We build household appliances for a large brand that reopens our price every year. It wants a robot vacuum cleaner for small flats with hard floors, thin rugs and pets. Owners are out all day and want the floor done, edges included, without cutting hair out of the machine every week. It has to get under beds and sideboards, turn between chair legs, touch furniture gently and stop at stairs.

It will be a cheap product. Each yearly round will ask for less, so we favour stock bought parts and pieces used more than once. We are plastics moulders with a hand assembly line: screwdrivers and small presses, no robots. Every moving slide in a mould must earn its place.

It runs indoors and dry, daily, in dust and hair. It must meet IEC 60335-2-2 and charge on the brand's existing dock or from its adapter.

| Need | Target or limit |
|---|---|
| Output | 200,000 a year |
| Height | 90 mm at most |
| Circle in which the rigid body turns on the spot | 350 mm at most |
| Mass, for carrying in one hand | 2.3 kg at most |
| Battery | 14.4 V nominal |
| Cleaning time | 2 h at 18 W mean draw |
| Travel speed | 0.2 m/s at least |
| Suction, inlet sealed | 800 Pa at least |
| Room for dust | 0.25 l at least |
| Cleaning reach past the body's side | 15 mm at least |
| Door strips and rug edges to cross | 8 mm |
| Push on furniture before it reacts | 5 N at most |
| Stairs | stops at the edge, always |
| Dock | two contacts, 78 mm apart, 50 mm behind the point where the nose stops |
| Adapter | 19 V, 0.6 A, 5.5 x 2.1 mm plug |
| Cost | low; decides between equals |

# The design

**Turning between chair legs**

The 350 mm circle settles the plan. A square body that turns in it can be only 350/√2 = 247 mm wide. A round one can nearly fill it, so the body is round: radius 147.5 mm behind and 152.5 mm at the bumper. The wheels stand 3 mm behind the centre, so it turns in 2 x 155.5 = 311 mm.

Suction, bin and power compete for the middle. A driven roller brush would lift more from rugs, but it winds up hair and needs another motor. The fan takes 0.9 A x 14.4 V = 13 W of the 18 W, which leaves 5 W for wheels, brushes and electronics. I leave the roller out; what suction alone lifts from thin rugs has to be tested. Air enters a 72 mm slot directly, with a soft U-shaped lip behind it. Two side brushes, 90.3 mm out and 88 mm ahead, sweep a radius of about 81 mm. They reach 19 mm past the body and feed the slot. Each hub turns inside a raised ring that keeps hair from the shaft, and comes off with one screw.

From nose to tail come caster, battery, slot, bin and fan. The bin lies between the wheels and lifts out through a lid in the top.

**Wheels that keep their grip**

Two wheels and a caster always stand on a flat floor, so fixed wheels would be cheapest. They fail when the belly, 10 mm up, grounds on a lamp's foot: both wheels lose grip and the robot stays there. So each wheel swings down 28°, which is 21 mm at the tyre.

The gearbox itself is the swing arm. The motor lies on the pivot, 46 mm ahead of the axle. On the axle's line it would reach inboard to 57 mm from the centre and cut into the bin, which is 66 mm wide on each side there. At the pivot it fits beside the bin's narrower nose.

A stock 370-size motor gives 2.5 mN m at 5,600 rpm. Three stages of 3:1 would make 0.7 m/s but only 1.5 N of thrust a wheel. A fourth stage of 32:12 brings the ratio to 72. That gives 78 rpm, or 0.26 m/s on a 65 mm tyre, and 2.5 x 72 x 0.7 = 126 mN m. I rate it at 0.12 N m, 3.7 N a wheel. At the peak of 0.36 N m the last mesh carries 0.36/0.0096 = 37.5 N on teeth 5.4 mm wide. I estimate up to 40 MPa in the acetal teeth, against 65 MPa at yield, and 13 MPa at the rated torque. How long gears and motors last in daily use isn't shown and needs an endurance run. The output runs in two sintered bushes.

The spring pulls 4.6 N at 30 mm from the pivot when the robot rides, so it presses the tyre down with 4.6 x 30/46 = 3 N. With 6.4 N on a wheel, my lightest estimate, the arm stays on its stop up to (6.4 - 3) x 46/37 = 4.2 N of thrust. Beyond that the body rises.

The brush drives use a flat 500-size motor and three stages, 27:1, for 163 rpm and 32 mN m. They take the same cluster gears and pinions as the wheels: eight and four in a robot, one design each.

**Air, dust and two hours of charge**

The impeller is 56 mm across and turns at 13,000 rpm, 38 m/s at its rim. Taking 0.55 of density times speed squared, 0.55 x 1.2 x 38² gives 950 Pa. At the same speed 50 mm would give 760 Pa and miss. Air passes the slot, a short duct, a flap that keeps dust in when the bin is lifted, a foam and a pleated filter, then the fan, and leaves at the tail. Foam gaskets seal the bin's ports. The fan stands between rubber mounts.

Four 18650 cells of 2.6 Ah would hold 14.4 V x 2.6 Ah = 37.4 Wh, or 2.08 h at 18 W, and miss 2 h once they had lost 4%. More cells would cost mass, money and the room ahead of the duct, so I keep four and take 3.2 Ah cells of the same size, which cost more: 14.4 x 3.2 = 46 Wh lasts 2.56 h, and 2 h until 22% is lost. The pack has no lead: three plates meet sprung pins under the main board, off the middle, so a pack put in the wrong way round touches nothing.

**Touch and edges**

The bumper is a floating half ring with 3.5 mm of travel. A steel leaf spring pushes it forward with up to 1.5 N at rest and 3.5 N at the stop. A switch on each side tells left from right. Its strikers are slanted 45°, so a blow from the side works them too, and foam pads centre the ring again. Infrared pairs behind a dark window slow the robot before contact.

Three cliff sensors look down at the nose and both sides. The front one is 42 mm ahead of the trailing caster's contact, but only 25 mm when the caster still points forward after reversing. At 0.26 m/s that leaves 0.09 s to stop. So after reversing, the controller holds 0.13 m/s for 100 mm, which gives 0.19 s. A caster that starts 1° off dead ahead swings round in 2 x 8.5 x ln(tan 89.5°) = 81 mm.

**Moulds and the line**

At this volume the large pieces are ABS in two-plate moulds. Chassis and top shell have 3 mm walls and open along one direction. The bumper switches, the port panel and the exhaust grille therefore get notches open to the seam, not holes that need slides. The bin gets slides, because its ports face front and rear. So does the bumper, for its window and the hollow under its flange. Gears are acetal; motor pinions are brass, hobbed and pressed onto knurled shafts. The lip and tyres are TPE.

Nearly everything goes into the chassis from above: sensors, arms, hoods, brush drives, fan, then the board. The fan's housing is welded by ultrasound; the brief names no welder, so the line must get one. Fifteen leads plug in round the board's edge, and a plug fits only sockets with the same pin-out. Wheel leads leave at the pivot, where they move least. Six screws from below close the top shell. Then the bumper's lead is plugged in, the bumper slides on, and two strips hold it. Battery, slot frame, caster and brushes come last, from below, so an owner or repairer reaches them without opening the body. The caster pulls out by hand.

The two charging pads, 78.4 mm apart and 50.5 mm behind the nose, meet the dock. The charger holds 0.6 A. A 6.3 A fuse protects the battery's supply, and a main switch cuts all drives.

**Check against the brief**

- Output: volume tooling throughout, but 56 screws a robot load the hand line. Line rate to be tested.
- Height: met, 80 mm.
- Turning circle: met, 311 mm.
- Mass: met by estimate, 2.06 kg.
- Battery voltage: met, 14.4 V.
- Cleaning time: met with a new pack, 2.56 h, and until it has lost 22% of its capacity. Then a new pack is due; how many years of daily cleaning that takes is to be tested.
- Speed: met at the motor's rated speed, 0.26 m/s.
- Suction: 950 Pa estimated, to be tested.
- Dust: met, (129 x 66 + 81 x 16.5) mm² x 28.7 mm = 0.28 l under the filter. The flap's swing takes 71 x 19² x π/8 mm³ = 0.01 l of it, which leaves 0.27 l.
- Reach past the side: met, 19 mm.
- 8 mm strips: missed from a slow, square approach; with a run-up, to be tested. Apart from wheels, roller and soft parts, the brush screws hang lowest, 8.45 mm up. Hubs 2 mm deeper would drag on a strip; these clear it by less than 0.5 mm, which is to be tested too. With about 4.5 N on the 25 mm caster roller, a slow square approach needs 4.5 x 2.6 = 12 N of push, against 7.4 N rated. A roller that gets by with 7.4 N would be 33 mm across, and the roof of its well is only 33 mm up. So the controller backs off 150 mm, over floor that it has just crossed, and takes the strip at 0.26 m/s once the caster has swung round. If that fails, the well must rise to take a larger roller.
- Push on furniture: up to 3.5 N from the spring straight ahead. The switches add to that, and side blows meet foam; to be tested.
- Stairs: to be tested, with the caster pointing forward, and with it trailing at 0.26 m/s, where 42 mm leave only 0.16 s. If the robot overruns, the controller must hold a lower speed.
- Dock and adapter: met in position and current.
- IEC 60335-2-2: to be tested. A jammed fan can draw the total to 6 A for a moment, which is all the main switch is rated for, so the controller starts the fan on a ramp below 2 A, and cuts it after 0.1 s above that. If it fails, the 6.3 A fuse won't blow at 6 A; the fan's own self-resetting fuse must, which is to be tested too.
- Cost: not costed; parts, moulds and line time have to be priced before release.

A jammed side brush is noticed only from its motor current, so slow winding of hair may go unseen. Whether owners are spared cutting it out every week stays open until a run with pet hair; if they aren't, the 2 mm gap between hub and ring must shrink.

design.py (build123d, millimetres) builds the pieces and their assembly, and ends with product, the parts list, where each made piece names the folder of its shop programs. Its other words: bodies: what moves as one, the first standing still; joins: how the copies of a body hold; joints: a tree, each at 0 in the pose drawn; stops: copies that meet at the end of a range; couples: gears, screws, belts and cables; followers: pushed along until they touch; springs: their two ends; cables: drawn only; order: each copy with the way it comes from, and how far; show: about six seconds of the product at work; bends: pressed aside as the other moves; limbs: a latch, tab or flap that bends as part of its piece; yearly: how many are made in a year; spec: the ratings, loads, sizes and flows of such a product; drives: what moves each axis. Part 1 of 4:

FILE: design.py
"""Round robot vacuum cleaner with direct suction, two sprung drive wheels, a front caster and two side brushes.

Pieces are drawn as the robot drives: floor at z = 0, nose toward +y, right side toward +x."""
from functools import cache
from math import acos, cos, degrees, hypot, radians, sin, tan

from build123d import *


# ---- Body
HEIGHT, BODY_R, FRONT_R, NOSE_Y = 80, 147.5, 138.8, 136.5
BELLY, FLAT_R, RIM_Z = 10, 117, 24                    # flat underside, and the slope up to the rim
FLOOR, WALL, THIN, RIB = 3, 2, 1.8, 1.5               # thicknesses
SPLIT, DECK = 44, 78                                  # seam between chassis and top shell, top of the shell
DRAFT, RIB_DRAFT, NOTCH_DRAFT = 0.75, 0.6, 3
CORNER_R, ROOT_R, WELL_ROOT_R = 0.9, 0.7, 0.6         # inside corners between walls; at the roots of ribs, bosses and blades; at the wheel wells
SHOULDER_Y, SHOULDER_LEAN = -5.3, 24                  # where the rear body steps in for the bumper
SKID_Y, SKID_R = -91, 38
RAMPS = [(52, 114.5, 20), (24.6, 122, 28)]            # nose ramps: half width, where they start, slope
GATE_D, GATE_RING_D, PROUD = 5, 14, 0.5
BODY_SCREWS = [(57, -122), (133.5, -33), (68.5, 100.5)]
TOWER_BORE, TOWER_SEAT = 8.8, 27
LAP, SPIGOT = 2, 1.2                                  # the lip that locates the top shell, the cones that locate the hoods
WALL_RIBS = (203, 215, 227, 239, 256, 268, 284, 301, 313)
VENT_W, VENT_LEAN, VENT_DEPTH, VENT_SLIT = 6.3, 7.7, 2.6, 1.3
VENTS = [(49, -118, 36.5), (58.3, -114, 38.5), (67.5, -109, 40), (76.7, -103, 42.5), (85.7, -95.7, 46)]  # rear tip and length
LABEL = (-45, 45, -63, -26)
SERIAL = (-42.5, -3, -75, -64.5)
LABEL_T = 0.2

# ---- Screws: thread, length, head diameter, head height; their pilot holes and bosses
BIG, MID, SMALL, LONG = (2.9, 9.5, 5.5, 2.4), (2.6, 8, 4.9, 2.15), (2.2, 6.5, 4.2, 1.8), (2.2, 15, 4.2, 1.8)
SHORT = (2.6, 6.5, 4.9, 2.15)                         # stays clear of the battery under the board
MOTOR_SCREW = (3, 4, 5.6, 2.4)                        # with a locking patch; a longer one would reach the armature
PILOT = {BIG: 2.3, MID: 2.1, SMALL: 1.75, LONG: 1.75}
CLEAR = {BIG: 3.3, MID: 3, SMALL: 2.6, LONG: 2.5, MOTOR_SCREW: 3.3}
BOSS = {BIG: 6.2, MID: 5.5, SMALL: 5, LONG: 5.6}

# ---- Suction inlet and battery bay
MOUTH_X, MOUTH_FRONT, MOUTH_R = 36, 63, 8
FRAME_REAR, FRAME_X, FRAME_SCREW_Y, FRAME_SCREW_PITCH = 28, (45, 52.3), 31.8, 24.6
LIP_ROOT = [(43, 56), (37.5, 46), (36.5, 38.3)]       # outside of the scraper lip at the frame, and at its free edge
LIP_EDGE = [(41.5, 56), (35.7, 47), (34.2, 41.5)]
LIP_Z, LIP_T = 0.2, 1.5                               # the tyres give by as much under the robot's weight, so the lip wipes the floor
LIP_RISE = 2.8                                        # its wings rise toward their ends, where the bristles sweep dirt in under them
FRAME_RING = (6.6, 0.4)                               # raised round each of the frame's screws
COVER_X, COVER_Y, COVER_SCREW = 68.5, (54.5, 81.5), (47.4, 83)
TONGUE_X, TONGUE_L, COVER_RIB_X, COVER_SWING = (55, 64), 3.5, 52, 20   # two tongues carry the cover's rear edge
SEAT = BELLY + WALL                                   # cover and inlet frame lie flush on this seat
BAY_X, BAY_Y, BAY_TOP, BAY_WALL = 67.8, (59, 79.8), 56.2, 1.6
CUSHION, CUSHION_X = (30, 8, 2), 42                   # foam on the pack
PACK, PACK_Z = (135, 20, 38), 16.8                    # 2 x 2 cells 18650 with strips, protection board and sleeve
CONTACT_AT, CONTACT_PITCH, CONTACT_PLATE = (12, sum(BAY_Y) / 2), 4, (3.4, 3.8, 0.2)   # off the middle: a pack put in the wrong way touches nothing
DUCT_TOP, INLET = 42, (33.5, 23, 39)                  # bin inlet: half width, sill, lintel
PAD_AT, PAD_SIZE, PAD_FRAME, PAD_T, PAD_TAB = (39.2, 102), (16, 16.5), 23.5, 0.4, (5, 3)

# ---- Caster
CASTER_Y, CASTER_R, TRAIL = 107.3, 24, 8.5
ROLLER_R, ROLLER_END_R, ROLLER_W, AXLE = 12.5, 10, 21, (2.5, 28)
ROLLER_HUB, AXLE_LIPS = (6.4, 23), (2.3, 1.3)         # the hub's ends; gap and length of the lips that keep the pin
CUP_R, CUP_Z, CUP_ROOF = 22.3, 13.5, 26.8             # the gap to the well leaves the loaded cup room to lean on its stem
CASTER_ROOF, SOCKET_TOP, FINGER_L, STEM_D, STEM_NECK, STEM_RAMP = 33, 54, 12, 4, 3.3, 0.9

# ---- Gears: module, teeth, profile shift
PINION, SPUR = (0.5, 11, 0.2), (0.5, 33, -0.2)
LAST_PINION, LAST_SPUR = (0.6, 12, 0.15), (0.6, 32, -0.15)
PRESSURE_ANGLE, ROOT_FILLET = 25, 0.3                 # the fillet in modules
BACKLASH, SPUR_W, WIDE_SPUR_W, CLUSTER_L, LAST_L, PINION_W = 0.1, 2.6, 3.6, 7, 9.6, 4
STAGE = PINION[0] * (PINION[1] + SPUR[1]) / 2
LAST_STAGE = LAST_PINION[0] * (LAST_PINION[1] + LAST_SPUR[1]) / 2
RATIO, LAST_RATIO = SPUR[1] / PINION[1], LAST_SPUR[1] / LAST_PINION[1]
MOTOR_SHAFT, PINION_BORE = 2, 2
KNURL_D, KNURL_L = 2.01, 4.5                          # the shaft's straight knurl, 2.08 over its crests, is drawn at its mean diameter
PIN_HOLE, PIN_PLAY = 2.02, 0.2                        # a gear pin lies captive between two blind holes
PIN_D, PIN_L, LAST_PIN_L, PIN_BOSS, END_PLAY = 2, 14, 16, 4, 0.2
SHAFT_D, SHAFT_FLATS, BUSH, SEAT_LAND = 6, 4.6, (6, 9, 6), 2.8   # sintered bush to ISO 2795, captive between shoulders
MOTOR_D, MOTOR_L, MOTOR_HOLES, MOTOR_BOSS = 24.4, 30.8, 17, 6.4   # 370 frame
FLAT_MOTOR_D, FLAT_MOTOR_L = 32, 19.5                 # 500 frame

# ---- Wheel modules; along the axle, sizes count outward from the arm's inboard face
WHEEL_R, LUG_H, LUGS, HUB_R, TYRE = 32.5, 1.9, 40, 26, (18, 36)
TYRE_MID = sum(TYRE) / 2
WELL, POCKET = (104, 125.7, -34.5, 38), (86.7, 105, -17.5, 26.4)   # tyre and arm swing clear of their rear edges
ARM_X, ARM_SEAM, ARM_W, ARM_BULGE = 88, 6, 16, 21.4
PIVOT_Y, PIVOT_Z, DROP, RISE = 43, 37, 33.5, 28       # the arm hangs at DROP and rises by RISE under the robot's weight
ARM_L = 3 * STAGE + LAST_STAGE
ARM_R = (14.2, 11, 12.6)                              # case radius at motor, clusters and axle
ARM_LOBES = [(ARM_L + 14.9, 0, ARM_L, 0), (41, -14, ARM_L, 0), (11.5, 13.5, 11.5, 0)]  # screw, and where its lobe leads
CLUSTER_Z = (2.4, 5.5, 8.6)
OUTPUT_Z, BUSH_Z, AXLE_END = (12.6, 18), (2.2, 18.4), 31
STUB_D, STUB_L, TRUNNION_PLAY, PADDLE_T, PADDLE_R = 7, 4.4, 0.2, 4.2, 32.5
HOOD_PLAN = [(86.3, -37), (126.3, -37), (126.3, 38.5), (104.8, 38.5), (104.8, 58), (86.3, 58)]
HOOD_ROOF, HOOD_ARCH, HOOD_SCREWS = 53, 67, [(79.5, 20), (113, 47), (100, -43.8)]
EAR_W, EAR_H, EAR_T, EAR_ROOT_R = 9, 8, SPIGOT + WALL, 0.5        # the hood's ears are channels
SPRING_X, SPRING_R, SPRING_LEAD, LUG_W, LUG_T, LUG_HOLE = 93, 30, 9, 5.4, 2, 2   # the arm's eye lies SPRING_LEAD degrees behind its paddle
# 0.18 N/mm, with no initial tension counted: 2 N hanging and 4.6 N riding, which is 3 N at the wheel against 6.4 N of weight.
# The arm stays on its stop up to 4 N of thrust, more than the 3.7 N of the rated torque.
SPRING_WIRE, SPRING_D, SPRING_COILS, SPRING_FREE, SPRING_L = 0.6, 7, 28, 29, 40   # both lengths inside the hooks

# ---- Side brushes
BRUSH_AT, BRUSH_R, BRUSH_TURN = (90.3, 88), 82, {1: -5.5, -1: 180.5}
DISH_Z, DISH_R, RING_R, RING_Z = 17, (20, 36), (14, 15.6, 19.5), 15
BRUSH_HUB_R, BRUSH_HUB_Z, BRUSH_SEAT = 12, (8.4, 10, 16.5), 10.6   # hub and screw head clear an 8 mm strip
ARM_ROOT, ARM_KNEE, ARM_TIP, ARM_SECTION, ARM_TOP, ARM_DROOP = 7.5, 12.5, 28, (5.8, 3.8), 12.2, 12
TUFT_ROOT, TUFT_COLLAR, BRISTLE_D, BRISTLE_PITCH, BRISTLE_FAN = (6, 4.2, 1.9), 1.8, 0.45, 0.58, (1.6, 1.3)
TRAIN_TURNS = (205, 274, 25)                          # from the output to each cluster and on to the motor
GEARBOX_Z, GEARBOX_SCREWS = (22.5, 35.6), [(110, 68), (80, 101)]
BRUSH_GEAR_Z, BRUSH_CLUSTER_TOPS, BRUSH_BUSH_Z = 25.2, (31.9, 35), 18.6

# ---- Bumper
BUMPER_R, BUMPER_Z, BUMPER_TRAVEL, FLANGE_R = 152.5, (21.2, 77.7), 3.5, 142.5
FLANGE_RIBS, FLANGE_RAMP = [(14, 146.5), (44, 145.2)], (1.5, 0.9)   # angle and reach of the ribs under the flange; run and fall of their ramps
STRIP_Z, STRIP_R, STRIP_SCREW_R, STRIP_SCREWS, STRIP_MARKS = 18, (142.4, 144.3), 148, (2.8, 40, 76), (23.8, 64.5)
STRIP_TABS, STRIP_RAMP = (27, 63), (21, 15, 1.2)      # pads on its inner edge; half widths and depth of the ramp at the nose
STOP_PEG, STOP_X, BUMP_ANGLE, BUMP_SWITCH_Z = (126.3, 131.3, 63.5, 67), 130.3, STRIP_MARKS[1], 38
STRIKER_ANGLE, SIDE_PAD, SIDE_PAD_Z = 45, (14, 6, 8), 37   # 2.9 mm of side travel press a switch by 2 mm, 3.5 straight back by 2.5
WINDOW_X, WINDOW_Z, EYE_ANGLES, EYE_R, EYE_Z = 105, (55, 69), (58, 122), 144.6, 58
NOSE_BOARD, NOSE_BOARD_R, NOSE_ROWS = (44, 14, 1), 140.5, (-5, 0.7, 5.3)   # rows of the infrared pair, the receivers and the wires
NOSE_WIRE_PITCH, RECEIVER_PITCH, BARRIER, DIVIDER = 2.7, 8.6, (7, 10, 4), (4, 10, 8)
LEAF_T, LEAF_Y, LEAF_Z, LEAF_FOOT_Z, LEAF_SCREW = 0.3, 140.5, (44.5, 52.5), 42.5, (6, 127)
LEAF_R, LEAF_ROOT, LEAF_LEAN, LEAF_ARM, LEAF_TURN, LEAF_TIP = 1.5, 13, 3.7, 33, 35, 4
SWITCH, PLUNGER_D, PLUNGER_OUT, SWITCH_PEGS, PEG_D = (8, 12.8, 5.8), 2.6, 8.6, 8.4, 1.9

# ---- Cliff sensors
CLIFF_ANGLES, CLIFF_R, LEDGE_Z, LEDGE_R, PANE, PANE_PITCH = (16, 90, 164), 140.7, 22, 146, (4, 10.5), 12
SIDE_LEDGE_R, SCALLOP_D, SCALLOP_AT = FRONT_R + 3.2, 20, (149, 11)   # the scallop clears the bumper's end screw
IR_BOARD, IR_LIFT, IR_PITCH = (24, 6, 1), 7, 16
PANE_FLANGE, APERTURE, HOLDER_X, HOLDER_FLOOR = 0.8, (3.5, 5.4), (-3.3, 2.9), 2.2
IR_WIRES = [(0, 1.4), (-1.4, -1.4), (1.4, -1.4)]      # ground, supply and signal

# ---- Bin and fan
BIN_Z, BIN_X, BIN_NOSE_X, BIN_Y, BIN_LEAN, BIN_DRAFT = (17.5, 74), 66, 42, (-44, 22, 35.6), 12, 1.5
SHELF_Z, FILTER, FILTER_Y, FOAM_T, GASKET_GAP, GASKET_W = 48, (94, 50, 9.2), -12, 3, 2.1, 3.5
OUTLET = (21, 62, 69.8)                               # half width, sill, lintel
SQUEEZED, RIM_SEAL_T, SEAL_W = 0.7, 2, 3.3            # every foam is squeezed to this share
LATCH_Y, LATCH_W, LATCH_T, HOOK_W, BEAD, BEAD_L = -11, 18, 1.6, 8, 1.5, 12
HOOK_TIP = 0.6                                        # outside the bin's rim, so that the opening over it stays off the lid's seal
FAN_Y, FAN_Z, SCROLL_TOP, INTAKE_TOP, EYE_D = -98, 46, 60, 73.4, 26
IMPELLER_R, IMPELLER_Z, BLADES = 28, (50.8, 59.2), 9
SCROLL_R, CUTOFF, NOZZLE_L = (30, 37), 305, 36
FAN_FEET, MOUNT, MOUNT_GAP, FAN_WASHER = [(45, 15), (-41, 15), (-24, -34)], (11, 6.5, 2), 1.7, (3.2, 9, 0.8)
MOTOR_VENT_D, MOTOR_VENT_R = 3, 8
GRILLE_ANGLES, GRILLE_W, GRILLE_TOP = range(270, 293, 3), 3.7, 60

# ---- Top, main board and ports
FASCIA_R, LID_X, LID_Y, LID_R, LID_GAP, LID_OPEN = 143.5, 76, (-66, 58), 22, 0.3, 97
LID_PIN, LID_PIN_IN, HINGE_LUG = (2, 16), 7.5, (76.3, 81, 3)      # steel pin, its length in the lid; the shell's lug: from, to, half width
GRIP, GRIP_DEPTH, GRIP_LEAN = (-14, 14, 52.5, 72.5), 7, 10        # the dish in which a finger gets under the lid's edge
TAIL_X, TAIL_L, TAIL_T, TAIL_RELIEF, TAIL_RIBS = (32, 64), 16, 2.8, 0.8, (35, 48, 61)   # the lid's two tails swing down against these ribs
MAGNET, MAGNET_AT = (6, 2), (56, 42)
BUTTON_Y, BUTTON_D, BUTTON_TRAVEL, TACT = 88, 22, 0.3, (6, 3.5, 5)
BUTTON_FLOAT, BUTTON_FLANGE, BUTTON_STOP = 0.5, 1.3, 0.7   # room over its flange, the flange, room under it
BOARD_X, BOARD_Y, BOARD_Z, BOARD_T = 62, (62, 118), 62.5, 1.6
BOARD_SCREWS = [(40, 76.5), (21.5, 103)]
# JST sockets: series, ways, middle of the mouth, the way it faces. Only leads with the same pin-out share a plug.
SOCKETS = {"ports": ("VH", 4, (BOARD_X, 70.6), 0), "fan": ("VH", 2, (-BOARD_X, 66.6), 180),
           "pads": ("PH", 4, (38, BOARD_Y[1]), 90), "bumper": ("PH", 8, (17, BOARD_Y[1]), 90), "front cliff": ("PH", 3, (-32, BOARD_Y[1]), 90),
           **{f"{name} {what}": socket for name, s in (("right", 1), ("left", -1)) for what, socket in (
               ("wheel", ("PH", 6, (s * 31, BOARD_Y[0]), 270)), ("drop", ("PH", 2, (s * 42.3, BOARD_Y[0]), 270)), ("brush", ("EH", 2, (s * BOARD_X, 83.4), 90 - 90 * s)),
               ("cliff", ("PH", 3, (s * BOARD_X, 92.2), 90 - 90 * s)), ("bump", ("PH", 2, (s * BOARD_X, 110), 90 - 90 * s)))}}
SERIES = {"PH": (2, 7.6, 4.8, 2), "EH": (2.5, 8.2, 4.2, 2), "VH": (3.96, 15.4, 8.5, 2.6)}   # pitch, depth, height, and how far the plug stands out
SOCKET_ENDS = {"PH": 1.95, "EH": 2.5, "VH": 1.95}     # from the outer pins to the ends of the housing
PIN_BEHIND, VH_HOLE, CONTACT_HOLE = {"PH": 6.25, "EH": 6.7, "VH": 13.4}, 1.7, 1.5   # a socket's pins behind its mouth; holes of the power pins
PORT_ANGLE, PORT_W, PORT_Z, PORT_R, PORT_DEPTH, PORT_PITCH = -32, 38, 28, 145, 5, 18
ROCKER = (13.4, 8.6)                                  # cut-out of a KCD11 switch

SIDES = (1, -1)


# ---------------------------------------------------------------- sketches and features

def polar(r, angle, about=(0, 0)):
    return about[0] + r * cos(radians(angle)), about[1] + r * sin(radians(angle))


def both(points):
    """The points on the right side, and their mirror images."""
    return [(side * x, y) for side in SIDES for x, y in points]


def symmetric(half):
    """A right half outline, continued round the left."""
    return [*half, *[(-p[0], *p[1:]) for p in reversed(half)]]


def rect(x0, x1, y0, y1, r=0, grow=0):
    with BuildSketch() as sketch, Locations(((x0 + x1) / 2, (y0 + y1) / 2)):
        w, h = abs(x1 - x0) + 2 * grow, abs(y1 - y0) + 2 * grow
        RectangleRounded(w, h, r) if r else Rectangle(w, h)
    return sketch.sketch


def discs(d, *centres):
    with BuildSketch() as sketch, Locations(*(centres or [(0, 0)])):
        Circle(d / 2)
    return sketch.sketch


def slot(a, b, w):
    with BuildSketch() as sketch:
        SlotCenterPoint(((a[0] + b[0]) / 2, (a[1] + b[1]) / 2), b, w)
    return sketch.sketch


def outline(points, grow=0):
    """A polygon; a third number rounds that corner."""
    corners = [p[:2] for p in points]
    if sum(a[0] * b[1] - a[1] * b[0] for a, b in zip(corners, corners[1:] + corners[:1])) < 0:
        corners.reverse()
    with BuildSketch() as sketch:
        Polygon(*corners, align=None)
        for x, y, *r in points:
            if r and r[0]:
                fillet(sketch.vertices().sort_by_distance((x, y, 0))[0], r[0])
        if grow:
            offset(amount=grow, kind=Kind.INTERSECTION)
    return sketch.sketch


def turned(sketch, angle):
    return sketch.rotate(Axis.Z, angle)


def edges_at(shape, z):
    """The edges that lie level at height z."""
    return shape.edges().filter_by(lambda edge: all(abs((edge @ t).Z - z) < 0.01 for t in (0, 0.5, 1)))


def prisms(sketches, z0, z1, lean=0, plane=Plane.XY, rounds=(0, 0)):
    """Each face of the sketches extruded from z0 to z1, narrowing by the draft angle lean on its way; rounds: the radii of its edges at z0 and z1."""
    solids = []
    for face in [f for s in (sketches if isinstance(sketches, list) else [sketches]) for f in s.faces()]:
        with BuildPart() as feature:
            extrude(face.moved(Pos(0, 0, z0)), z1 - z0, dir=(0, 0, 1))
            if lean:
                walls = [f for f in feature.faces() if abs(f.normal_at().Z) < 0.5]
                draft(walls, Plane((0, 0, z0), z_dir=(0, 0, z1 - z0)), lean)
            for z, r in zip((z0, z1), rounds):
                if r:
                    fillet(edges_at(feature, z), r)
        solids.append(feature.solid().moved(plane.location))
    return solids


def pad(*args, **options):
    add(prisms(*args, **options))


def pocket(*args, **options):
    add(prisms(*args, **options), mode=Mode.SUBTRACT)


def trim(*args, **options):
    add(prisms(*args, **options), mode=Mode.INTERSECT)


def rooted(solids, r=ROOT_R):
    """Adds the solids, and rounds their roots."""
    add(solids)
    fillet(edges(Select.NEW), r)


def core_pins(d, places, floor, mouth):
    """Drafted pins, d across where a screw grips, 3 below the mouth."""
    return prisms(discs(d - 2 * (abs(mouth - floor) - 3) * tan(radians(RIB_DRAFT)), *places), floor, mouth, -RIB_DRAFT)


def cored(*args):
    add(core_pins(*args), mode=Mode.SUBTRACT)


def bush_seat(place, floor, mouth):
    """A press seat: straight at the floor, then drafted as a lead-in."""
    pocket(discs(BUSH[1] - 0.08, place), floor, floor + SEAT_LAND)
    pocket(discs(BUSH[1] - 0.08, place), floor + SEAT_LAND, mouth, -1)


def spun(points):
    """A profile of (radius, z) revolved about Z."""
    with BuildPart() as feature:
        revolve(Plane.XZ * outline(points), Axis.Z)
    return feature.part


def mirrored(part, plane):
    with BuildPart() as other:
        add(part)
        mirror(about=plane, mode=Mode.REPLACE)
    return other.part


def gear(module, teeth, shift):
    """Involute teeth with rounded roots, the first on +X."""
    pitch, angle = module * teeth / 2, radians(PRESSURE_ANGLE)
    base, root, tip = pitch * cos(angle), pitch + module * (shift - 1.25), pitch + module * (shift + 1)
    involute = lambda r: degrees(tan(acos(base / r)) - acos(base / r))
    thick = module * (radians(90) + 2 * shift * tan(angle)) - BACKLASH / 2
    half = lambda r: degrees(thick / 2 / pitch) + involute(pitch) - involute(max(r, base))
    start = max(base, root + module * (ROOT_FILLET + 0.05))
    with BuildSketch() as sketch:
        with BuildLine():
            for a in [360 * k / teeth for k in range(teeth)]:
                for way in (-1, 1):
                    foot, *flank = [polar(r, a + way * half(r)) for r in (root, start, (start + tip) / 2, tip)]
                    Line(foot, flank[0])
                    ThreePointArc(*flank)
                Line(polar(tip, a - half(tip)), polar(tip, a + half(tip)))
                Line(polar(root, a + half(root)), polar(root, a + 360 / teeth - half(root)))
        make_face()
        fillet([v for v in sketch.vertices() if hypot(v.X, v.Y) < root + 0.01], ROOT_FILLET * module)
    return sketch.sketch


def flatted(d, flats):
    with BuildSketch() as sketch:
        Circle(d / 2)
        Rectangle(d + 1, flats, mode=Mode.INTERSECT)
    return sketch.sketch


# ---------------------------------------------------------------- chassis

@cache
def underside(w):
    """All that lies more than w above the underside: belly, slope, skid, nose ramps and brush dishes."""
    slope, z = (RIM_Z - BELLY) / (BODY_R - FLAT_R), BELLY + w
    with BuildPart() as part:
        with BuildSketch(Plane.XZ):
            with BuildLine():
                blend = (FLAT_R + 6, z + 6 * slope)
                Polyline((FLAT_R - 5, z), (0, z), (0, HEIGHT), (FLAT_R + 40, HEIGHT), (FLAT_R + 40, z + 40 * slope), blend)
                TangentArc(blend, (FLAT_R - 5, z), tangent=(-1, -slope))
            make_face()
        revolve(axis=Axis.Z)
        pad(discs(2 * SKID_R - 1.3 * w, (0, SKID_Y)), z, z + 12, -20)
        for half, start, lean in RAMPS:
            with BuildPart(mode=Mode.PRIVATE) as ramp:
                pad(rect(0.6 * w - half, half - 0.6 * w, start - 25, start + 30), z, z + 15, -25)
                pocket(outline([(start, z), (start + 45, z + 45 * tan(radians(lean))), (start + 45, 0), (start, 0)]), -70, 70, plane=Plane.YZ)
            add(ramp.part)
        with BuildPart(mode=Mode.PRIVATE) as dish:
            with BuildSketch(Plane.XZ):
                with BuildLine():
                    inner, outer = (DISH_R[0], DISH_Z + w), (DISH_R[1] + 0.3 * w, z - 0.3)
                    Polyline(inner, (0, inner[1]), (0, 0), (outer[0], 0), outer)
                    Spline(inner, outer, tangents=[(1, 0), (1, -0.25)])
                make_face()
            revolve(axis=Axis.Z)
        with Locations(*both([BRUSH_AT])):
            add(dish.part, mode=Mode.SUBTRACT)
    return part.part


def behind_shoulder(dy):
    """The plan behind the shoulders, moved forward by dy."""
    return outline(symmetric([(170, -170), (170, SHOULDER_Y + dy - (170 - FRONT_R) * tan(radians(SHOULDER_LEAN))), (FRONT_R, SHOULDER_Y + dy)]))


@cache
def barrel(w, z0, z1):
    """The side walls, w in from outside, widest at the split and drafted toward z1."""
    grown = 2 * tan(radians(DRAFT)) * abs(z0 - SPLIT) - 2 * w
    with BuildPart() as part:
        pad(discs(2 * BODY_R + grown), z0, z1, DRAFT)
        trim(behind_shoulder(-1.1 * w), z0, z1, DRAFT)
        pad(discs(2 * FRONT_R + grown), z0, z1, DRAFT)
    return part.part


def ledge(r, a0, a1, w):
    """Plan of a ledge that stands out to radius r between two angles."""
    with BuildSketch() as sketch:
        with BuildLine():
            ThreePointArc(polar(r, a0), polar(r, (a0 + a1) / 2), polar(r, a1))
            Polyline(polar(r, a1), polar(r - 14, a1 + 4), polar(r - 14, a0 - 4), polar(r, a0))
        make_face()
        if w:
            offset(amount=-w, kind=Kind.INTERSECTION)
    return sketch.sketch


@cache
def tub(w):
    """The chassis as a solid, w in from outside."""
    top = SPLIT + w
    with BuildPart() as part:
        add(underside(w))
        add(barrel(w, top, BELLY - 2), mode=Mode.INTERSECT)
        if w == FLOOR:                                                                  # inside, the slope rounds into the rear wall
            fillet(part.edges().filter_by(lambda edge: edge.center().Z < SPLIT).sort_by(Axis.Y)[0], FLOOR / 2)
        pocket(rect(-40, 40, NOSE_Y + 0.2 - w, BUMPER_R), top + 1, BELLY - 2, -DRAFT)
        pad([ledge(LEDGE_R, a - 6.2, a + 6.2, 0.5 * w) for a in CLIFF_ANGLES], top, LEDGE_Z + w, DRAFT)
        pad([ledge(SIDE_LEDGE_R, a - 8, a + 8, 0.75 * w) - discs(SCALLOP_D + 1.5 * w, *both([SCALLOP_AT])) for a in (4, 176)], top, LEDGE_Z + w, DRAFT)
        pad(discs(2 * (RING_R[1] + 0.3 - 0.75 * w), *both([BRUSH_AT])), top, DISH_Z + w, DRAFT)
    return part.part


def layer(sketches, w0, w1, lean=0):
    """What the sketches cover of the layer from w0 to w1 above the underside; w0 None starts below it."""
    with BuildPart() as part:
        pad(sketches, BELLY - 1, BELLY + 17, lean)
        if w0 is not None:
            add(underside(w0), mode=Mode.INTERSECT)
        add(underside(w1), mode=Mode.SUBTRACT)
    return part.part


def standing(solids):
    """What stands of the solids above the middle of the floor."""
    with BuildPart() as part:
        add(solids)
        add(underside(FLOOR / 2), mode=Mode.INTERSECT)
    return part.part


def vents(w, which=VENTS, aside=0):
    """Slots of width w, each on the line of one rear vent."""
    along = lambda x, y, s: polar(s, 90 + VENT_LEAN, (x + aside, y))
    ends = [(along(x, y, VENT_W / 2), along(x, y, length - VENT_W / 2)) for x, y, length in which]
    return [slot((side * a[0], a[1]), (side * b[0], b[1]), w) for side in SIDES for a, b in ends]


def cover_plan(grow):
    with BuildSketch() as sketch:
        rear, front = COVER_Y
        step = LIP_ROOT[0][0] + 1
        add(outline(symmetric([(step, rear + 2.2), (step, rear), (COVER_X, rear, 2), (COVER_X, front), (13.7, front), (13.7, front + 6)]), grow))
        add(discs(10 + 2 * grow, *both([COVER_SCREW])))
        add(discs(2 * (CASTER_R + 1.9 - grow), (0, CASTER_Y)), mode=Mode.SUBTRACT)
    return sketch.sketch


def frame_plan(grow):
    return outline(symmetric([(FRAME_X[0], FRAME_REAR, 8), (FRAME_X[1], COVER_Y[0] - 0.3)]), grow)


FRAME_SCREWS = [(k * FRAME_SCREW_PITCH, FRAME_SCREW_Y) for k in (-1, 0, 1)]


def bin_front(z):
    return BIN_Y[2] + (z - BIN_Z[0]) * tan(radians(BIN_LEAN))


def bin_rear(z):
    return BIN_Y[0] - (z - BIN_Z[0]) * tan(radians(BIN_LEAN))


def duct(w):
    """The suction duct, w out from its inside; its rear wall leans with the bin."""
    face = lambda z: bin_front(z) + GASKET_GAP + WALL - w
    with BuildPart() as part:
        pad(rect(-MOUTH_X - w, MOUTH_X + w, FRAME_REAR, BAY_Y[0] - 2.4 + w), BELLY - 1, DUCT_TOP + w, RIB_DRAFT)
        trim(outline([(face(0), 0), (BAY_Y[1], 0), (BAY_Y[1], HEIGHT), (face(HEIGHT), HEIGHT)]), -50, 50, plane=Plane.YZ)
        if not w:
            fillet(part.edges() - edges_at(part, BELLY - 1), CORNER_R)
    return part.part


def battery_bay(w):
    return prisms(rect(-BAY_X, BAY_X, *BAY_Y, 1 + w, w), BAY_TOP + w, BELLY - 1, -RIB_DRAFT, rounds=(BAY_WALL / 2 + w, 0))


def caster_well(w):
    return prisms(discs(2 * (CASTER_R + w), (0, CASTER_Y)), BELLY - 1, CASTER_ROOF + w, DRAFT, rounds=(0, CORNER_R + w))


def well_wall(side):
    """The wall round a wheel's well, on which its hood lies."""
    plan = lambda grow: outline([(side * x, y, 0 if k == 3 else WALL) for k, (x, y) in enumerate(HOOD_PLAN)], grow)
    with BuildPart() as part:
        pad(plan(THIN), PIVOT_Z, BELLY, -RIB_DRAFT)
        pocket(plan(0), PIVOT_Z, BELLY, RIB_DRAFT)
        pad(rect(side * (HOOD_PLAN[3][0] + 1), side * (ARM_X + ARM_W + STUB_L), HOOD_PLAN[3][1] + 1, PIVOT_Y + STUB_D - 1, WELL_ROOT_R), PIVOT_Z, BELLY, -RIB_DRAFT)   # seat of the outboard trunnion
    return part.part


def saddles(side):
    """The greased bores for an arm's two trunnions, half in the chassis and half in the hood."""
    bores = [(2 * ARM_R[0], ARM_X - 6, ARM_X), (STUB_D + TRUNNION_PLAY, ARM_X + ARM_W, ARM_X + ARM_W + STUB_L + 0.5)]
    return [s for d, a, b in bores for s in prisms(discs(d, (PIVOT_Y, PIVOT_Z)), side * a, side * b, plane=Plane.YZ)]


def lap(grow):
    """The lip on the chassis's rear wall, over which the top shell fits."""
    inner, outer, top = BODY_R - FLOOR + 0.05 - 4 * grow, BODY_R - 1.7 + grow, SPLIT + LAP + 2 * grow
    with BuildPart() as part:
        add(spun([(inner, SPLIT), (outer, SPLIT), (outer - 0.3, top), (inner, top)]))
        trim(behind_shoulder(4 * grow - 6), SPLIT, top)
    return part.part


def tongue_rooms(y0, y1, z0, z1):
    """Room for the battery cover's two tongues."""
    return prisms([rect(side * (TONGUE_X[0] - 0.3), side * (TONGUE_X[1] + 0.3), y0, y1) for side in SIDES], z0, z1, -1)


TONGUE_LEDGE, TONGUE_TOP = (COVER_Y[0] - TONGUE_L - 1.2, COVER_Y[0] - 0.2), SEAT + WALL + 0.4


BUMP_ANGLES = (BUMP_ANGLE, 180 - BUMP_ANGLE)
BUMP_SWITCH_R = FRONT_R - FLOOR - 0.4                 # radius of the switch's front face


def chassis_notches():
    """Openings in the side wall, open toward the split: for the port panel and the bumper switches."""
    port = prisms(turned(rect(BODY_R - 6, BODY_R + 3, -PORT_W / 2, PORT_W / 2, 0, 0.15), PORT_ANGLE), PORT_Z, SPLIT + 3, -NOTCH_DRAFT)
    return port + prisms([turned(rect(FRONT_R - FLOOR - 0.2, FRONT_R + 2, -2.2, 2.2), a) for a in BUMP_ANGLES], BUMP_SWITCH_Z, SPLIT + 3, -NOTCH_DRAFT)


def panes(grow):
    return [rect(-PANE[0] / 2, PANE[0] / 2, t - PANE[1] / 2, t + PANE[1] / 2, 0.6, grow) for t in (-PANE_PITCH / 2, PANE_PITCH / 2)]


def pad_slots():
    x, y = PAD_AT
    return [rect(side * x - PAD_TAB[0] / 2 - 0.15, side * x + PAD_TAB[0] / 2 + 0.15, y + way * (PAD_SIZE[1] / 2 - 1.2), y + way * (PAD_SIZE[1] / 2 + 0.15)) for side in SIDES for way in SIDES]


SOCKET_LIP = (SOCKET_TOP - STEM_RAMP - 0.4, SOCKET_TOP - STEM_RAMP)
FAN_SCREWS, FAN_POST_TOP = [(x, FAN_Y + y) for x, y in FAN_FEET], FAN_Z + THIN + MOUNT_GAP
CHASSIS_BOSSES = [(MID, both(HOOD_SCREWS), PIVOT_Z, BELLY + 4), (BIG, both(GEARBOX_SCREWS), GEARBOX_Z[1] - THIN, DISH_Z + 3),
                  (BIG, FAN_SCREWS, FAN_POST_TOP, RIM_Z + 2)]   # screw, places, top, bottom of the hole


def scoop_room(grow):
    """The notch between duct and bay in which the battery cover's scoop lies."""
    return prisms(rect(-MOUTH_X - 3.4, MOUTH_X + 3.4, COVER_Y[0] + 1.9, BAY_Y[0] + 1, 0, grow), BELLY, PACK_Z + grow, 1)


def make_chassis():
    with BuildPart() as part:
        add(tub(0))
        add(tub(FLOOR), mode=Mode.SUBTRACT)
        pad(frame_plan(2), BELLY + 1, SEAT + WALL + 0.2)                                # backs the seat of the inlet frame
        # Walls, ribs and bosses that stand on the floor with rounded roots
        rooted(standing([*[well_wall(side) for side in SIDES],
                         *prisms([rect(x - RIB / 2, x + RIB / 2, BIN_Y[0] - 10, BIN_Y[1]) for x in (-48, -16, 16, 48)], BIN_Z[0], BELLY, -1),   # bear the bin
                         *prisms([rect(-HOOD_PLAN[0][0] + 1, HOOD_PLAN[0][0] - 1, y - RIB / 2, y + RIB / 2) for y in (-30, 8)], BIN_Z[0] - 0.5, BELLY, -1)]), WELL_ROOT_R)
        rooted(standing([duct(WALL),
                         *[boss for screw, places, top, _ in CHASSIS_BOSSES for boss in prisms(discs(BOSS[screw], *places), top, BELLY, -RIB_DRAFT)],
                         *prisms(discs(TOWER_BORE + 3.8, *both(BODY_SCREWS[2:])), TOWER_SEAT + FLOOR, BELLY, -RIB_DRAFT),
                         *prisms([turned(rect(PORT_R - 10, PORT_R - 4.7, t - 0.8, t + 0.8), PORT_ANGLE) for t in (-PORT_W / 2 - 2.5, PORT_W / 2 + 2.5)], SPLIT - 2, BELLY, -RIB_DRAFT)]))
        rooted(standing(prisms([turned(rect(FLAT_R + 16, BODY_R - 1.2, -RIB / 2, RIB / 2), a) for a in WALL_RIBS], SPLIT - 4, BELLY, -0.5)))
        add(standing(caster_well(WALL)))
        fillet(edges_at(part.edges(Select.NEW), BELLY + FLOOR), ROOT_R)
        add(standing(battery_bay(BAY_WALL)))
        fillet([edge for edge in part.edges(Select.NEW) if edge.center().Z > DUCT_TOP], ROOT_R)
        # Webs and small posts
        with BuildPart(mode=Mode.PRIVATE) as uprights:
            pad(rect(-MOUTH_X - 5, MOUTH_X + 5, COVER_Y[0] + 0.3, BAY_Y[0]), PACK_Z + BAY_WALL, BELLY, -1)   # closes the scoop's notch
            pad([rect(-9.5, 9.5, BAY_Y[1] + 1, CASTER_Y - CASTER_R + 5)], CASTER_ROOF + WALL - 0.3, BELLY, -RIB_DRAFT)   # webs beside the caster well
            pad([rect(-9.5, 9.5, CASTER_Y + CASTER_R - 5, NOSE_Y - FLOOR / 2)], LEDGE_Z + FLOOR - 0.2, BELLY, -RIB_DRAFT)
            pad(discs(TOWER_BORE + 3.8, *both(BODY_SCREWS[:2])), TOWER_SEAT + FLOOR, BELLY, -RIB_DRAFT)
            for place in FAN_SCREWS:                                                    # ribs that bear the fan's rubber mounts
                pad([turned(rect(-MOUNT[0] / 2, MOUNT[0] / 2, -0.6, 0.6), a) for a in (0, 90)], FAN_Z - MOUNT_GAP, BELLY, -0.5, Plane(Pos(*place)))
            pad(discs(BOSS[SMALL], *FRAME_SCREWS), BIN_Z[0], BELLY, -1)
            pad(discs(BOSS[SMALL], *both([COVER_SCREW])), BELLY + 11, BELLY, -1)
            pad(discs(10, *both([COVER_SCREW])), SEAT + 3.2, BELLY, -1)
            pad([turned(rect(BUMP_SWITCH_R - 5.3, BUMP_SWITCH_R - 2.7, -6, 6), a) for a in BUMP_ANGLES], BUMP_SWITCH_Z, BELLY, -RIB_DRAFT)
        add(standing(uprights.part))
        rooted([*prisms(discs(BOSS[MID], *both(BOARD_SCREWS[:1])), BOARD_Z, BAY_TOP + 0.5, -1), *prisms(discs(BOSS[MID], *both(BOARD_SCREWS[1:])), BOARD_Z, CASTER_ROOF - 1, -RIB_DRAFT),
                *prisms(discs(BOSS[SMALL], *both([LEAF_SCREW])), LEAF_FOOT_Z, CASTER_ROOF, -1), *prisms(discs(STEM_D + 2.6, (0, CASTER_Y)), SOCKET_TOP, CASTER_ROOF + 1, -1)])
        stops = [(STOP_PEG[3], STOP_PEG[3] + 1.8), (STOP_PEG[2] - BUMPER_TRAVEL, STOP_PEG[2] - BUMPER_TRAVEL - FLOOR)]
        with BuildPart(mode=Mode.PRIVATE) as lugs:                                      # the bumper's pegs play between these
            pad([rect(side * 115, side * STOP_X, *ys) for side in SIDES for ys in stops], LEDGE_Z, SPLIT, -0.5)
            pocket(discs(2 * FRONT_R - WALL - 0.6), BELLY, SPLIT + 1)
        add([lugs.part, lap(0),
             *prisms(discs(BOSS[MID], *both(HOOD_SCREWS)), PIVOT_Z, PIVOT_Z + SPIGOT, 20),
             *prisms(discs(BOSS[BIG] + 4, *both(BODY_SCREWS[2:])), TOWER_SEAT + FLOOR, TOWER_SEAT + FLOOR + LAP, 1),   # cups that locate the top shell's front posts
             *prisms(discs(3, (0, BAY_Y[1] - 2)), BOARD_Z, BAY_TOP + 0.5, -1),           # bears the board under the button
             *prisms([turned(discs(PEG_D, *[(BUMP_SWITCH_R - SWITCH[0] / 2, t * SWITCH_PEGS / 2) for t in SIDES]), a) for a in BUMP_ANGLES], BUMP_SWITCH_Z - 1, BUMP_SWITCH_Z + 5)])
        # Raised details of the underside: brush rings, caster rim, pad frames; inside, the backing of the vents and of the cover's seat
        with BuildPart(mode=Mode.PRIVATE) as rings:
            pad(discs(2 * RING_R[2], *both([BRUSH_AT])), RING_Z, DISH_Z + FLOOR - 0.1, -10)
            trim(discs(2 * FRONT_R - 1.2), BELLY, RIM_Z)
            pad(discs(2 * RING_R[1] - 0.6, *both([BRUSH_AT])), RING_Z, DISH_Z + 1)
        add([rings.part, layer(discs(2 * CASTER_R + 3.2, (0, CASTER_Y)), -PROUD, FLOOR / 2),
             *prisms([rect(x, x, y, y, 2, PAD_FRAME / 2 - 0.4) for x, y in both([PAD_AT])], BELLY - PROUD, BELLY + 0.8, -40)])
        add([layer(vents(VENT_W + 4.4), FLOOR / 2, VENT_DEPTH + 1.7), layer(cover_plan(2), FLOOR / 2, 2 * WALL)])
        # Openings and recesses from below
        add([layer(vents(VENT_W + 0.5), None, VENT_DEPTH, 6), layer(cover_plan(0.2), None, WALL),
             *prisms(discs(2 * RING_R[0], *both([BRUSH_AT])), DISH_Z, RING_Z - 1),
             *prisms([rect(*LABEL, 2, 0.5), discs(GATE_RING_D - 0.8)], BELLY + 0.4, BELLY - 0.3, -40),
             *prisms(discs(TOWER_BORE, *both(BODY_SCREWS)), TOWER_SEAT, BELLY - 1, -RIB_DRAFT)], mode=Mode.SUBTRACT)
        add([*prisms(vents(VENT_SLIT, VENTS[2:3], 1.6), BELLY, RIM_Z), *prisms(frame_plan(0.25), BELLY - 1, SEAT),
             *prisms(discs(CLEAR[BIG], *both(BODY_SCREWS)), BELLY, SPLIT), *prisms(discs(BUSH[1] + 3.8, *both([BRUSH_AT])), BELLY, RIM_Z),
             *prisms(discs(7, *both([COVER_SCREW])), BELLY - 1, SEAT + 1.3), *prisms(pad_slots(), BELLY - 1, BELLY + FLOOR + 1)], mode=Mode.SUBTRACT)
        pocket(rect(-2.5, 2.5, FRAME_REAR - 0.6, FRAME_REAR + 1), BELLY - 1, SEAT)       # room for the frame's gate stub
        add([*tongue_rooms(*TONGUE_LEDGE, SEAT, TONGUE_TOP), *tongue_rooms(TONGUE_LEDGE[1], BAY_Y[0] + 1, TONGUE_TOP, BELLY - 1)], mode=Mode.SUBTRACT)
        add([duct(0), *battery_bay(0), *caster_well(0), *core_pins(PILOT[SMALL], both([COVER_SCREW]), BELLY + 11, SEAT), *core_pins(PILOT[SMALL], FRAME_SCREWS, BIN_Z[0], SEAT)], mode=Mode.SUBTRACT)
        add([*scoop_room(0),
             *prisms(outline([(bin_front(z) + dy, z) for z, dy in ((INLET[1], 1), (INLET[1], 6), (INLET[2], 6), (INLET[2], 1))]), -INLET[0], INLET[0], plane=Plane.YZ),
             *prisms(rect(-2 * CONTACT_PITCH, 2 * CONTACT_PITCH, -3.5, 3.5, 1.5).moved(Pos(*CONTACT_AT)), BAY_TOP - 1, BAY_TOP + 3),
             *prisms(discs(MOTOR_D + 4, (0, FAN_Y)), BELLY + WALL, BELLY + FLOOR + 0.5, -30)], mode=Mode.SUBTRACT)   # the last clears the fan motor's terminals
        pocket([rect(side * x0, side * x1, y0, y1, r) for side in SIDES for (x0, x1, y0, y1), r in ((WELL, 0.6), (POCKET, 2))], BELLY - 1, RIM_Z)
        for a in CLIFF_ANGLES:
            place = Plane(Rot(0, 0, a) * Pos(CLIFF_R, 0))
            pocket(outline([(-2.12, -13.7), (0.8, -13.7), (3.3, -11), (3.3, 11), (0.8, 13.7), (-2.12, 13.7)]), LEDGE_Z - 0.01, LEDGE_Z + 0.5, plane=place)
            pocket(panes(0.1), LEDGE_Z - 0.01, LEDGE_Z + FLOOR + 0.5, plane=place)
        pad(discs(GATE_D - 1), BELLY - PROUD, BELLY + 0.8, -30)
        # Seats and holes from above
        add([*saddles(1), *saddles(-1), *chassis_notches(), *prisms(discs(BOSS[BIG] + 0.3, *both(BODY_SCREWS[2:])), TOWER_SEAT + FLOOR, TOWER_SEAT + FLOOR + LAP, -15)], mode=Mode.SUBTRACT)
        add([*[pin for screw, places, top, bottom in CHASSIS_BOSSES for pin in core_pins(PILOT[screw], places, bottom, top + SPIGOT)],
             *core_pins(PILOT[MID], both(BOARD_SCREWS[:1]), BAY_TOP + 0.8, BOARD_Z), *core_pins(PILOT[MID], both(BOARD_SCREWS[1:]), BOARD_Z - 20, BOARD_Z),
             *core_pins(PILOT[SMALL], both([LEAF_SCREW]), CASTER_ROOF + WALL, LEAF_FOOT_Z)], mode=Mode.SUBTRACT)
        # Socket of four fingers, whose lip snaps into the neck of the caster's stem; ramps of 21 degrees let it in and out with about 10 N
        bore, lip = STEM_D / 2 + 0.05, STEM_NECK / 2 + 0.05
        socket = [(0, CASTER_ROOF - 1), (bore + 1.5, CASTER_ROOF - 1), (bore + 0.12, CASTER_ROOF + 0.5), (bore, SOCKET_LIP[0] - STEM_RAMP),
                  (lip, SOCKET_LIP[0]), (lip, SOCKET_LIP[1]), (bore, SOCKET_TOP), (bore, SOCKET_TOP + 1), (0, SOCKET_TOP + 1)]
        add(spun(socket).moved(Pos(0, CASTER_Y)), mode=Mode.SUBTRACT)
        pocket([turned(rect(-0.55, 0.55, -5, 5), a) for a in (45, 135)], SOCKET_TOP - FINGER_L, SOCKET_TOP + 1, -RIB_DRAFT, Plane(Pos(0, CASTER_Y)))
    return part.part


def scoop(w):
    return prisms(rect(-MOUTH_X, MOUTH_X, FRAME_REAR, MOUTH_FRONT, MOUTH_R + w, w), BELLY, PACK_Z - THIN + 0.7 * w, 40)


def make_battery_cover():
    with BuildPart() as part:
        add(layer(cover_plan(0), 0, WALL))
        swing = outline([(COVER_Y[1], SEAT), (COVER_Y[1] + 1, SEAT), (COVER_Y[1] + 1, RIM_Z), (COVER_Y[1] - 1, RIM_Z)])
        for side in SIDES:                                                              # the raised corners lean back, so that they swing free
            pocket(swing, side * (COVER_SCREW[0] + 5.5), side * (COVER_X + 1), plane=Plane.YZ)
        with BuildPart(mode=Mode.PRIVATE) as lip:                                       # front lip of the suction mouth
            add(scoop(2.5))
            trim(cover_plan(0), BELLY + 1, PACK_Z)
        add(lip.part)
        fillet(edges_at(part.edges(Select.NEW), SEAT), WALL)
        add(scoop(0), mode=Mode.SUBTRACT)
        rooted(prisms([rect(x - 0.7, x + 0.7, BAY_Y[0] + 1.2, BAY_Y[1] - 1.2) for x in (-COVER_RIB_X, COVER_RIB_X)], PACK_Z, BELLY + 1, -1))   # bear the battery
        pad([rect(side * TONGUE_X[0], side * TONGUE_X[1], COVER_Y[0] - TONGUE_L, BAY_Y[0] + 2) for side in SIDES], SEAT, SEAT + WALL, 3)   # lie on ledges in the chassis
        pad(discs(6.6, *both([COVER_SCREW])), BELLY + 1, SEAT + 1.3)
        pocket(discs(SMALL[2] + 0.5, *both([COVER_SCREW])), BELLY - 1, SEAT - 0.1)
        pocket(discs(CLEAR[SMALL], *both([COVER_SCREW])), BELLY, RIM_Z)
        with BuildSketch(Plane.YZ):                                                     # skid rib behind the caster
            with BuildLine():
                ThreePointArc((COVER_Y[1] - 9.5, BELLY + 0.3), (COVER_Y[1] - 5, BELLY - 1.4), (COVER_Y[1] - 0.5, BELLY + 0.3))
                Line((COVER_Y[1] - 9.5, BELLY + 0.3), (COVER_Y[1] - 0.5, BELLY + 0.3))
            make_face()
        extrude(amount=2, both=True)
    return part.part


def lip_inside(path, grow):
    """All that lies inside the U of the scraper lip, out to grow beyond the path."""
    (x, y), *rest = path
    return outline(symmetric([*[(a + grow, b - grow * k) for k, (a, b) in ((1, rest[1]), (0.2, rest[0]))], (x + grow, y), (x + grow, y + 5)]))


def make_inlet_frame():
    with BuildPart() as part:
        pad(frame_plan(0), BELLY, SEAT)
        pad(discs(FRAME_RING[0], *FRAME_SCREWS), BELLY, BELLY - FRAME_RING[1], 40)
        pocket(lip_inside(LIP_ROOT, 0.05), BELLY - 1, SEAT + 1)
        pocket(lip_inside(LIP_ROOT, 2.6), SEAT - 0.9, SEAT + 1)                          # rebate that clamps the lip
        with Locations(*[(x, y, BELLY) for x, y in FRAME_SCREWS]):
            add(spun([(0, -1), (SMALL[0], -1), (SMALL[0], 0), (CLEAR[SMALL] / 2, SMALL[0] - CLEAR[SMALL] / 2), (CLEAR[SMALL] / 2, 3), (0, 3)]), mode=Mode.SUBTRACT)
    return part.part


def lip_body(grow, past=0):
    with BuildPart() as part:
        loft([lip_inside(LIP_EDGE, grow).moved(Pos(0, 0, LIP_Z - past)), lip_inside(LIP_ROOT, grow).moved(Pos(0, 0, BELLY))], ruled=True)
        pad(lip_inside(LIP_ROOT, grow), BELLY, SEAT + past)
    return part.part

def make_scraper_lip():
    with BuildPart() as part:
        add(lip_body(0))
        with BuildPart(mode=Mode.PRIVATE) as flange:
            pad(lip_inside(LIP_ROOT, 2.3), SEAT - 1, SEAT)
            trim(frame_plan(-0.2), BELLY, RIM_Z)
        add(flange.part)
        add(lip_body(-LIP_T, 0.5), mode=Mode.SUBTRACT)
        end, corner = LIP_ROOT[0][1] - 1.9, LIP_EDGE[2][1] + 2
        trim(outline([(0, 0), (corner, 0), (end, LIP_RISE), (end, RIM_Z), (0, RIM_Z)]), -60, 60, plane=Plane.YZ)
    return part.part


PAD_GRIP, PAD_RELIEF = PROUD + FLOOR, (0.5, 1.1)
PAD_TAB_H = PAD_GRIP + PAD_TAB[1] + PAD_T * radians(90) * 1.5   # of a tab before it is folded over


def make_charging_pad(folded=True):
    # Face at z = 0; two tabs pass through the floor and are folded over inside, where the wire is soldered on
    half, t, tab = PAD_SIZE[1] / 2, PAD_T, PAD_TAB[0] / 2
    with BuildPart() as part:
        pad(rect(-PAD_SIZE[0] / 2, PAD_SIZE[0] / 2, -half, half, 1.8), 0, t)
        pocket([rect(-tab - PAD_RELIEF[0], tab + PAD_RELIEF[0], way * (half - PAD_RELIEF[1]), way * (half + 1)) for way in SIDES], 0, t)
        top = t + PAD_GRIP
        end = [(half - t, top + t, 2 * t), (half + t + PAD_TAB[1], top + t), (half + t + PAD_TAB[1], top), (half, top, t)] if folded else [(half - t, PAD_TAB_H), (half, PAD_TAB_H)]
        pad(outline([(-half, 0, 2 * t), (half, 0, 2 * t), *end[::-1], (half - t, t, t), (t - half, t, t), *[(-p[0], *p[1:]) for p in end]]), -tab, tab, plane=Plane.YZ)
    return part.part


def make_rating_label():
    with BuildPart() as part:
        pad(rect(*LABEL, 1.5), 0, LABEL_T)
    return part.part


def make_serial_label():
    with BuildPart() as part:
        pad(rect(*SERIAL, 1.2), 0, LABEL_T)
    return part.part


def make_cliff_window():
    """One pane. Its flange lies on the ledge, at z = 0, and its plug locates the holder."""
    with BuildPart() as part:
        pad(rect(-PANE[0] / 2, PANE[0] / 2, -PANE[1] / 2, PANE[1] / 2, 0.6), 0, 0.7 - FLOOR)
        pad(rect(-PANE[0] / 2 - 0.7, PANE[0] / 2 + 0.7, -PANE[1] / 2, PANE[1] / 2, 0.6), 0, PANE_FLANGE)
        pad(rect(-APERTURE[0] / 2, APERTURE[0] / 2, -APERTURE[1] / 2, APERTURE[1] / 2, 0.4, -0.1), PANE_FLANGE, PANE_FLANGE + 0.6, 10)
    return part.part


def make_cliff_holder():
    # Black, with a chamber each for emitter and receiver; their apertures lie further in, so that beam and view cross at the floor
    (length, width, thick), (across, along), pane = IR_BOARD, APERTURE, PANE_PITCH / 2
    each_way = lambda half, y0, y1: [rect(-half, half, way * y0, way * y1) for way in SIDES]
    with BuildPart() as part:
        plan = rect(*HOLDER_X, -length / 2 - 1.7, length / 2 + 1.7, 1.2)
        pad(plan, PANE_FLANGE, IR_LIFT + thick, RIB_DRAFT)
        pad(plan, PANE_FLANGE, 0)
        pocket(each_way(width, pane - PANE[1] / 2 - 0.1, pane + PANE[1] / 2 + 0.1), -1, PANE_FLANGE)
        pocket(rect(-width, width, -length / 2, length / 2, 0, 0.1), IR_LIFT, IR_LIFT + 2)
        pocket(each_way(across / 2, pane - along / 2, IR_PITCH / 2 + 2.4), HOLDER_FLOOR, IR_LIFT, -RIB_DRAFT)
        pocket(each_way(across / 2, pane - along / 2, pane + along / 2), PANE_FLANGE, HOLDER_FLOOR)
        pocket(rect(-across / 2, across / 2, -2, 2), HOLDER_FLOOR, IR_LIFT, -RIB_DRAFT)   # room for the wires' soldered ends
    return part.part


def block(length, width, thick):
    with BuildPart() as part:
        pad(rect(-length / 2, length / 2, -width / 2, width / 2), 0, thick)
    return part.part


def make_infrared_board():
    return block(*IR_BOARD)


# ---------------------------------------------------------------- caster

def roller_room(grow):
    w, r = ROLLER_W / 2 + 0.5 + grow, ROLLER_R + 0.8 + grow
    return outline(symmetric([(w - 4, TRAIL - r), (w, TRAIL - r + 2), (w, CUP_R + 5)]))


def make_caster_cup():
    top = CUP_ROOF + THIN
    with BuildPart() as part:
        add(spun([(0, CUP_Z), (CUP_R - 0.3, CUP_Z, 1.6), (CUP_R, top), (0, top)]))
        with BuildPart(mode=Mode.PRIVATE) as hollow:
            add(spun([(0, CUP_Z + THIN), (CUP_R - 0.3 - THIN, CUP_Z + THIN, 0.8), (CUP_R - THIN, top + 1), (0, top + 1)]))
            pocket(roller_room(THIN), top + 1, CUP_Z, -1)
        add(hollow.part, mode=Mode.SUBTRACT)
        with BuildPart(mode=Mode.PRIVATE) as collar:                                    # oval collar with the axle's seats
            pad(rect(-17, 17, TRAIL - 16, TRAIL + 14.5, 12), CUP_Z + 1, BELLY + 0.5, 12)
            trim(discs(2 * CUP_R - 3), 0, top)
        add(collar.part)
        pad(discs(STEM_D + 4), top - 1, CASTER_ROOF - 0.2, 1)
        pocket(roller_room(0), CUP_ROOF, BELLY - 1, -RIB_DRAFT)
        end, (gap, lips) = AXLE[1] / 2 + 0.3, AXLE_LIPS                                  # the pin snaps in behind short lips, and pulls out with a pinch
        pocket(rect(-end, end, TRAIL - gap / 2, TRAIL + gap / 2), BELLY, ROLLER_R)
        pocket(rect(lips - end, end - lips, TRAIL - AXLE[0] / 2, TRAIL + AXLE[0] / 2), BELLY, ROLLER_R)
        pocket(rect(-end, end, TRAIL - gap / 2, TRAIL + gap / 2), BELLY + 1.2, BELLY, -20)
        pocket(rect(-ROLLER_HUB[1] / 2, ROLLER_HUB[1] / 2, TRAIL - ROLLER_HUB[0] / 2, TRAIL + ROLLER_HUB[0] / 2, 0, 0.3), ROLLER_R + ROLLER_HUB[0] / 2 + 0.3, BELLY, -RIB_DRAFT)
        pocket(discs(AXLE[0], (TRAIL, ROLLER_R)), -AXLE[1] / 2 - 0.3, AXLE[1] / 2 + 0.3, plane=Plane.YZ)
        pocket(discs(STEM_D + 0.25), CUP_ROOF - 1, CASTER_ROOF)
    return part.part


def make_caster_roller():
    half, hub = ROLLER_W / 2, ROLLER_HUB[0] / 2
    with BuildPart() as part:
        with BuildSketch(Plane.XZ):
            with BuildLine():
                ThreePointArc((ROLLER_END_R, -half), (ROLLER_R, 0), (ROLLER_END_R, half))
                end = [(ROLLER_END_R, half), (hub, half), (hub, ROLLER_HUB[1] / 2), (AXLE[0] / 2 + 0.2, ROLLER_HUB[1] / 2)]
                Polyline(*end, (AXLE[0] / 2 + 0.08, 0), *[(r, -z) for r, z in reversed(end)])
            make_face()
            for way in SIDES:                                                           # cored from both ends
                add(outline([(hub + 0.2, way), (ROLLER_END_R - 1.3, way), (ROLLER_END_R - 1.1, way * half), (hub, way * half)]), mode=Mode.SUBTRACT)
        revolve(axis=Axis.Z)
    return part.part


STEM_PROFILE = [(0, CUP_ROOF - 1.6), (3.5, CUP_ROOF - 1.6), (3.5, CUP_ROOF - 0.2), (STEM_D / 2, CUP_ROOF - 0.2), (STEM_D / 2, SOCKET_TOP + 1), (STEM_D / 2 - 0.7, SOCKET_TOP + 3), (0, SOCKET_TOP + 3)]
STEM_GROOVE = (SOCKET_LIP[0] - STEM_RAMP - 0.3, SOCKET_LIP[1])   # its upper shoulder is a ramp like the lip's


def make_caster_stem():
    with BuildPart() as part:
        add(spun(STEM_PROFILE))
        low, high = STEM_GROOVE
        add(spun([(STEM_NECK / 2, low), (STEM_D, low), (STEM_D, high + STEM_RAMP), (STEM_D / 2, high + STEM_RAMP), (STEM_NECK / 2, high)]), mode=Mode.SUBTRACT)
    return part.part


def make_caster_label():
    centre, inner, outer, half = (0, 12), 20.5, 31, 29
    with BuildPart() as part:
        with BuildSketch():
            with BuildLine():
                for r in (inner, outer):
                    ThreePointArc(*[polar(r, -90 + a, centre) for a in (-half, 0, half)])
                for a in (-half, half):
                    Line(polar(inner, -90 + a, centre), polar(outer, -90 + a, centre))
            make_face()
        extrude(amount=LABEL_T)
    return part.part


# ---------------------------------------------------------------- gears

def make_motor_pinion():
    with BuildPart() as part:
        pad(gear(*PINION), 0, PINION_W)
        pocket(discs(PINION_BORE), 0, PINION_W)
    return part.part


def cluster(pinion, width, length):
    with BuildPart() as part:
        pad(gear(*SPUR), 0, width)
        pad(gear(*pinion), width, length)
        pocket(discs(PIN_D + 0.12), 0, length)
    return part.part


def make_cluster_gear():
    return cluster(PINION, SPUR_W, CLUSTER_L)


def make_last_cluster_gear():
    return cluster(LAST_PINION, WIDE_SPUR_W, LAST_L)


JOURNAL_R, JOURNAL_L, SHANK_R = SHAFT_D / 2 - 0.06, 5, SHAFT_D / 2 - 0.11   # straight in the bush, drafted beyond
AXLE_FLATS = BUSH_Z[1] + BUSH[2] + 0.4


def make_axle_gear():
    """Output gear and wheel axle in one; two flats drive the hub."""
    with BuildPart() as part:
        pad(gear(*LAST_SPUR), *OUTPUT_Z)
        add(spun([(4.6, OUTPUT_Z[0] + 2.6), (7, OUTPUT_Z[0] + 2.6), (7.1, OUTPUT_Z[1] + 1), (4.5, OUTPUT_Z[1] + 1)]), mode=Mode.SUBTRACT)
        journal, thrust = JOURNAL_R, (BUSH_Z[0] + BUSH[2] + END_PLAY, BUSH_Z[1] - END_PLAY)
        add(spun([(0, BUSH_Z[0] + 0.3), (journal - 0.4, BUSH_Z[0] + 0.3), (journal, BUSH_Z[0] + 0.7), (journal, thrust[0]), (3.9, thrust[0]),
                  (4, OUTPUT_Z[0] + 1), (3.9, thrust[1]), (journal, thrust[1]), (journal, thrust[1] + JOURNAL_L), (SHANK_R, AXLE_FLATS), (0, AXLE_FLATS)]))
        pad(flatted(2 * SHANK_R, SHAFT_FLATS), AXLE_FLATS, AXLE_END, RIB_DRAFT)
        pocket(discs(3.2), BUSH_Z[0], AXLE_END - 9.5, RIB_DRAFT)
        cored(PILOT[MID], [(0, 0)], AXLE_END - 8, AXLE_END)
    return part.part


BRUSH_SHAFT_END = BRUSH_SEAT + THIN


def make_brush_gear():
    """Output gear and brush shaft in one."""
    thrust, top = BRUSH_BUSH_Z + BUSH[2] + END_PLAY, BRUSH_GEAR_Z + WIDE_SPUR_W
    with BuildPart() as part:
        pad(gear(*SPUR), BRUSH_GEAR_Z, top)
        add(spun([(0, BRUSH_GEAR_Z), (4.1, BRUSH_GEAR_Z), (4, thrust), (JOURNAL_R, thrust), (JOURNAL_R, thrust - JOURNAL_L), (SHANK_R, BRUSH_HUB_Z[2]), (0, BRUSH_HUB_Z[2])]))
        pad(flatted(2 * SHANK_R, SHAFT_FLATS), BRUSH_HUB_Z[2], BRUSH_SHAFT_END, RIB_DRAFT)
        pocket(discs(3.2), top, BRUSH_SHAFT_END + 9.5, RIB_DRAFT)
        cored(PILOT[MID], [(0, 0)], BRUSH_SHAFT_END + 8, BRUSH_SHAFT_END)
    return part.part
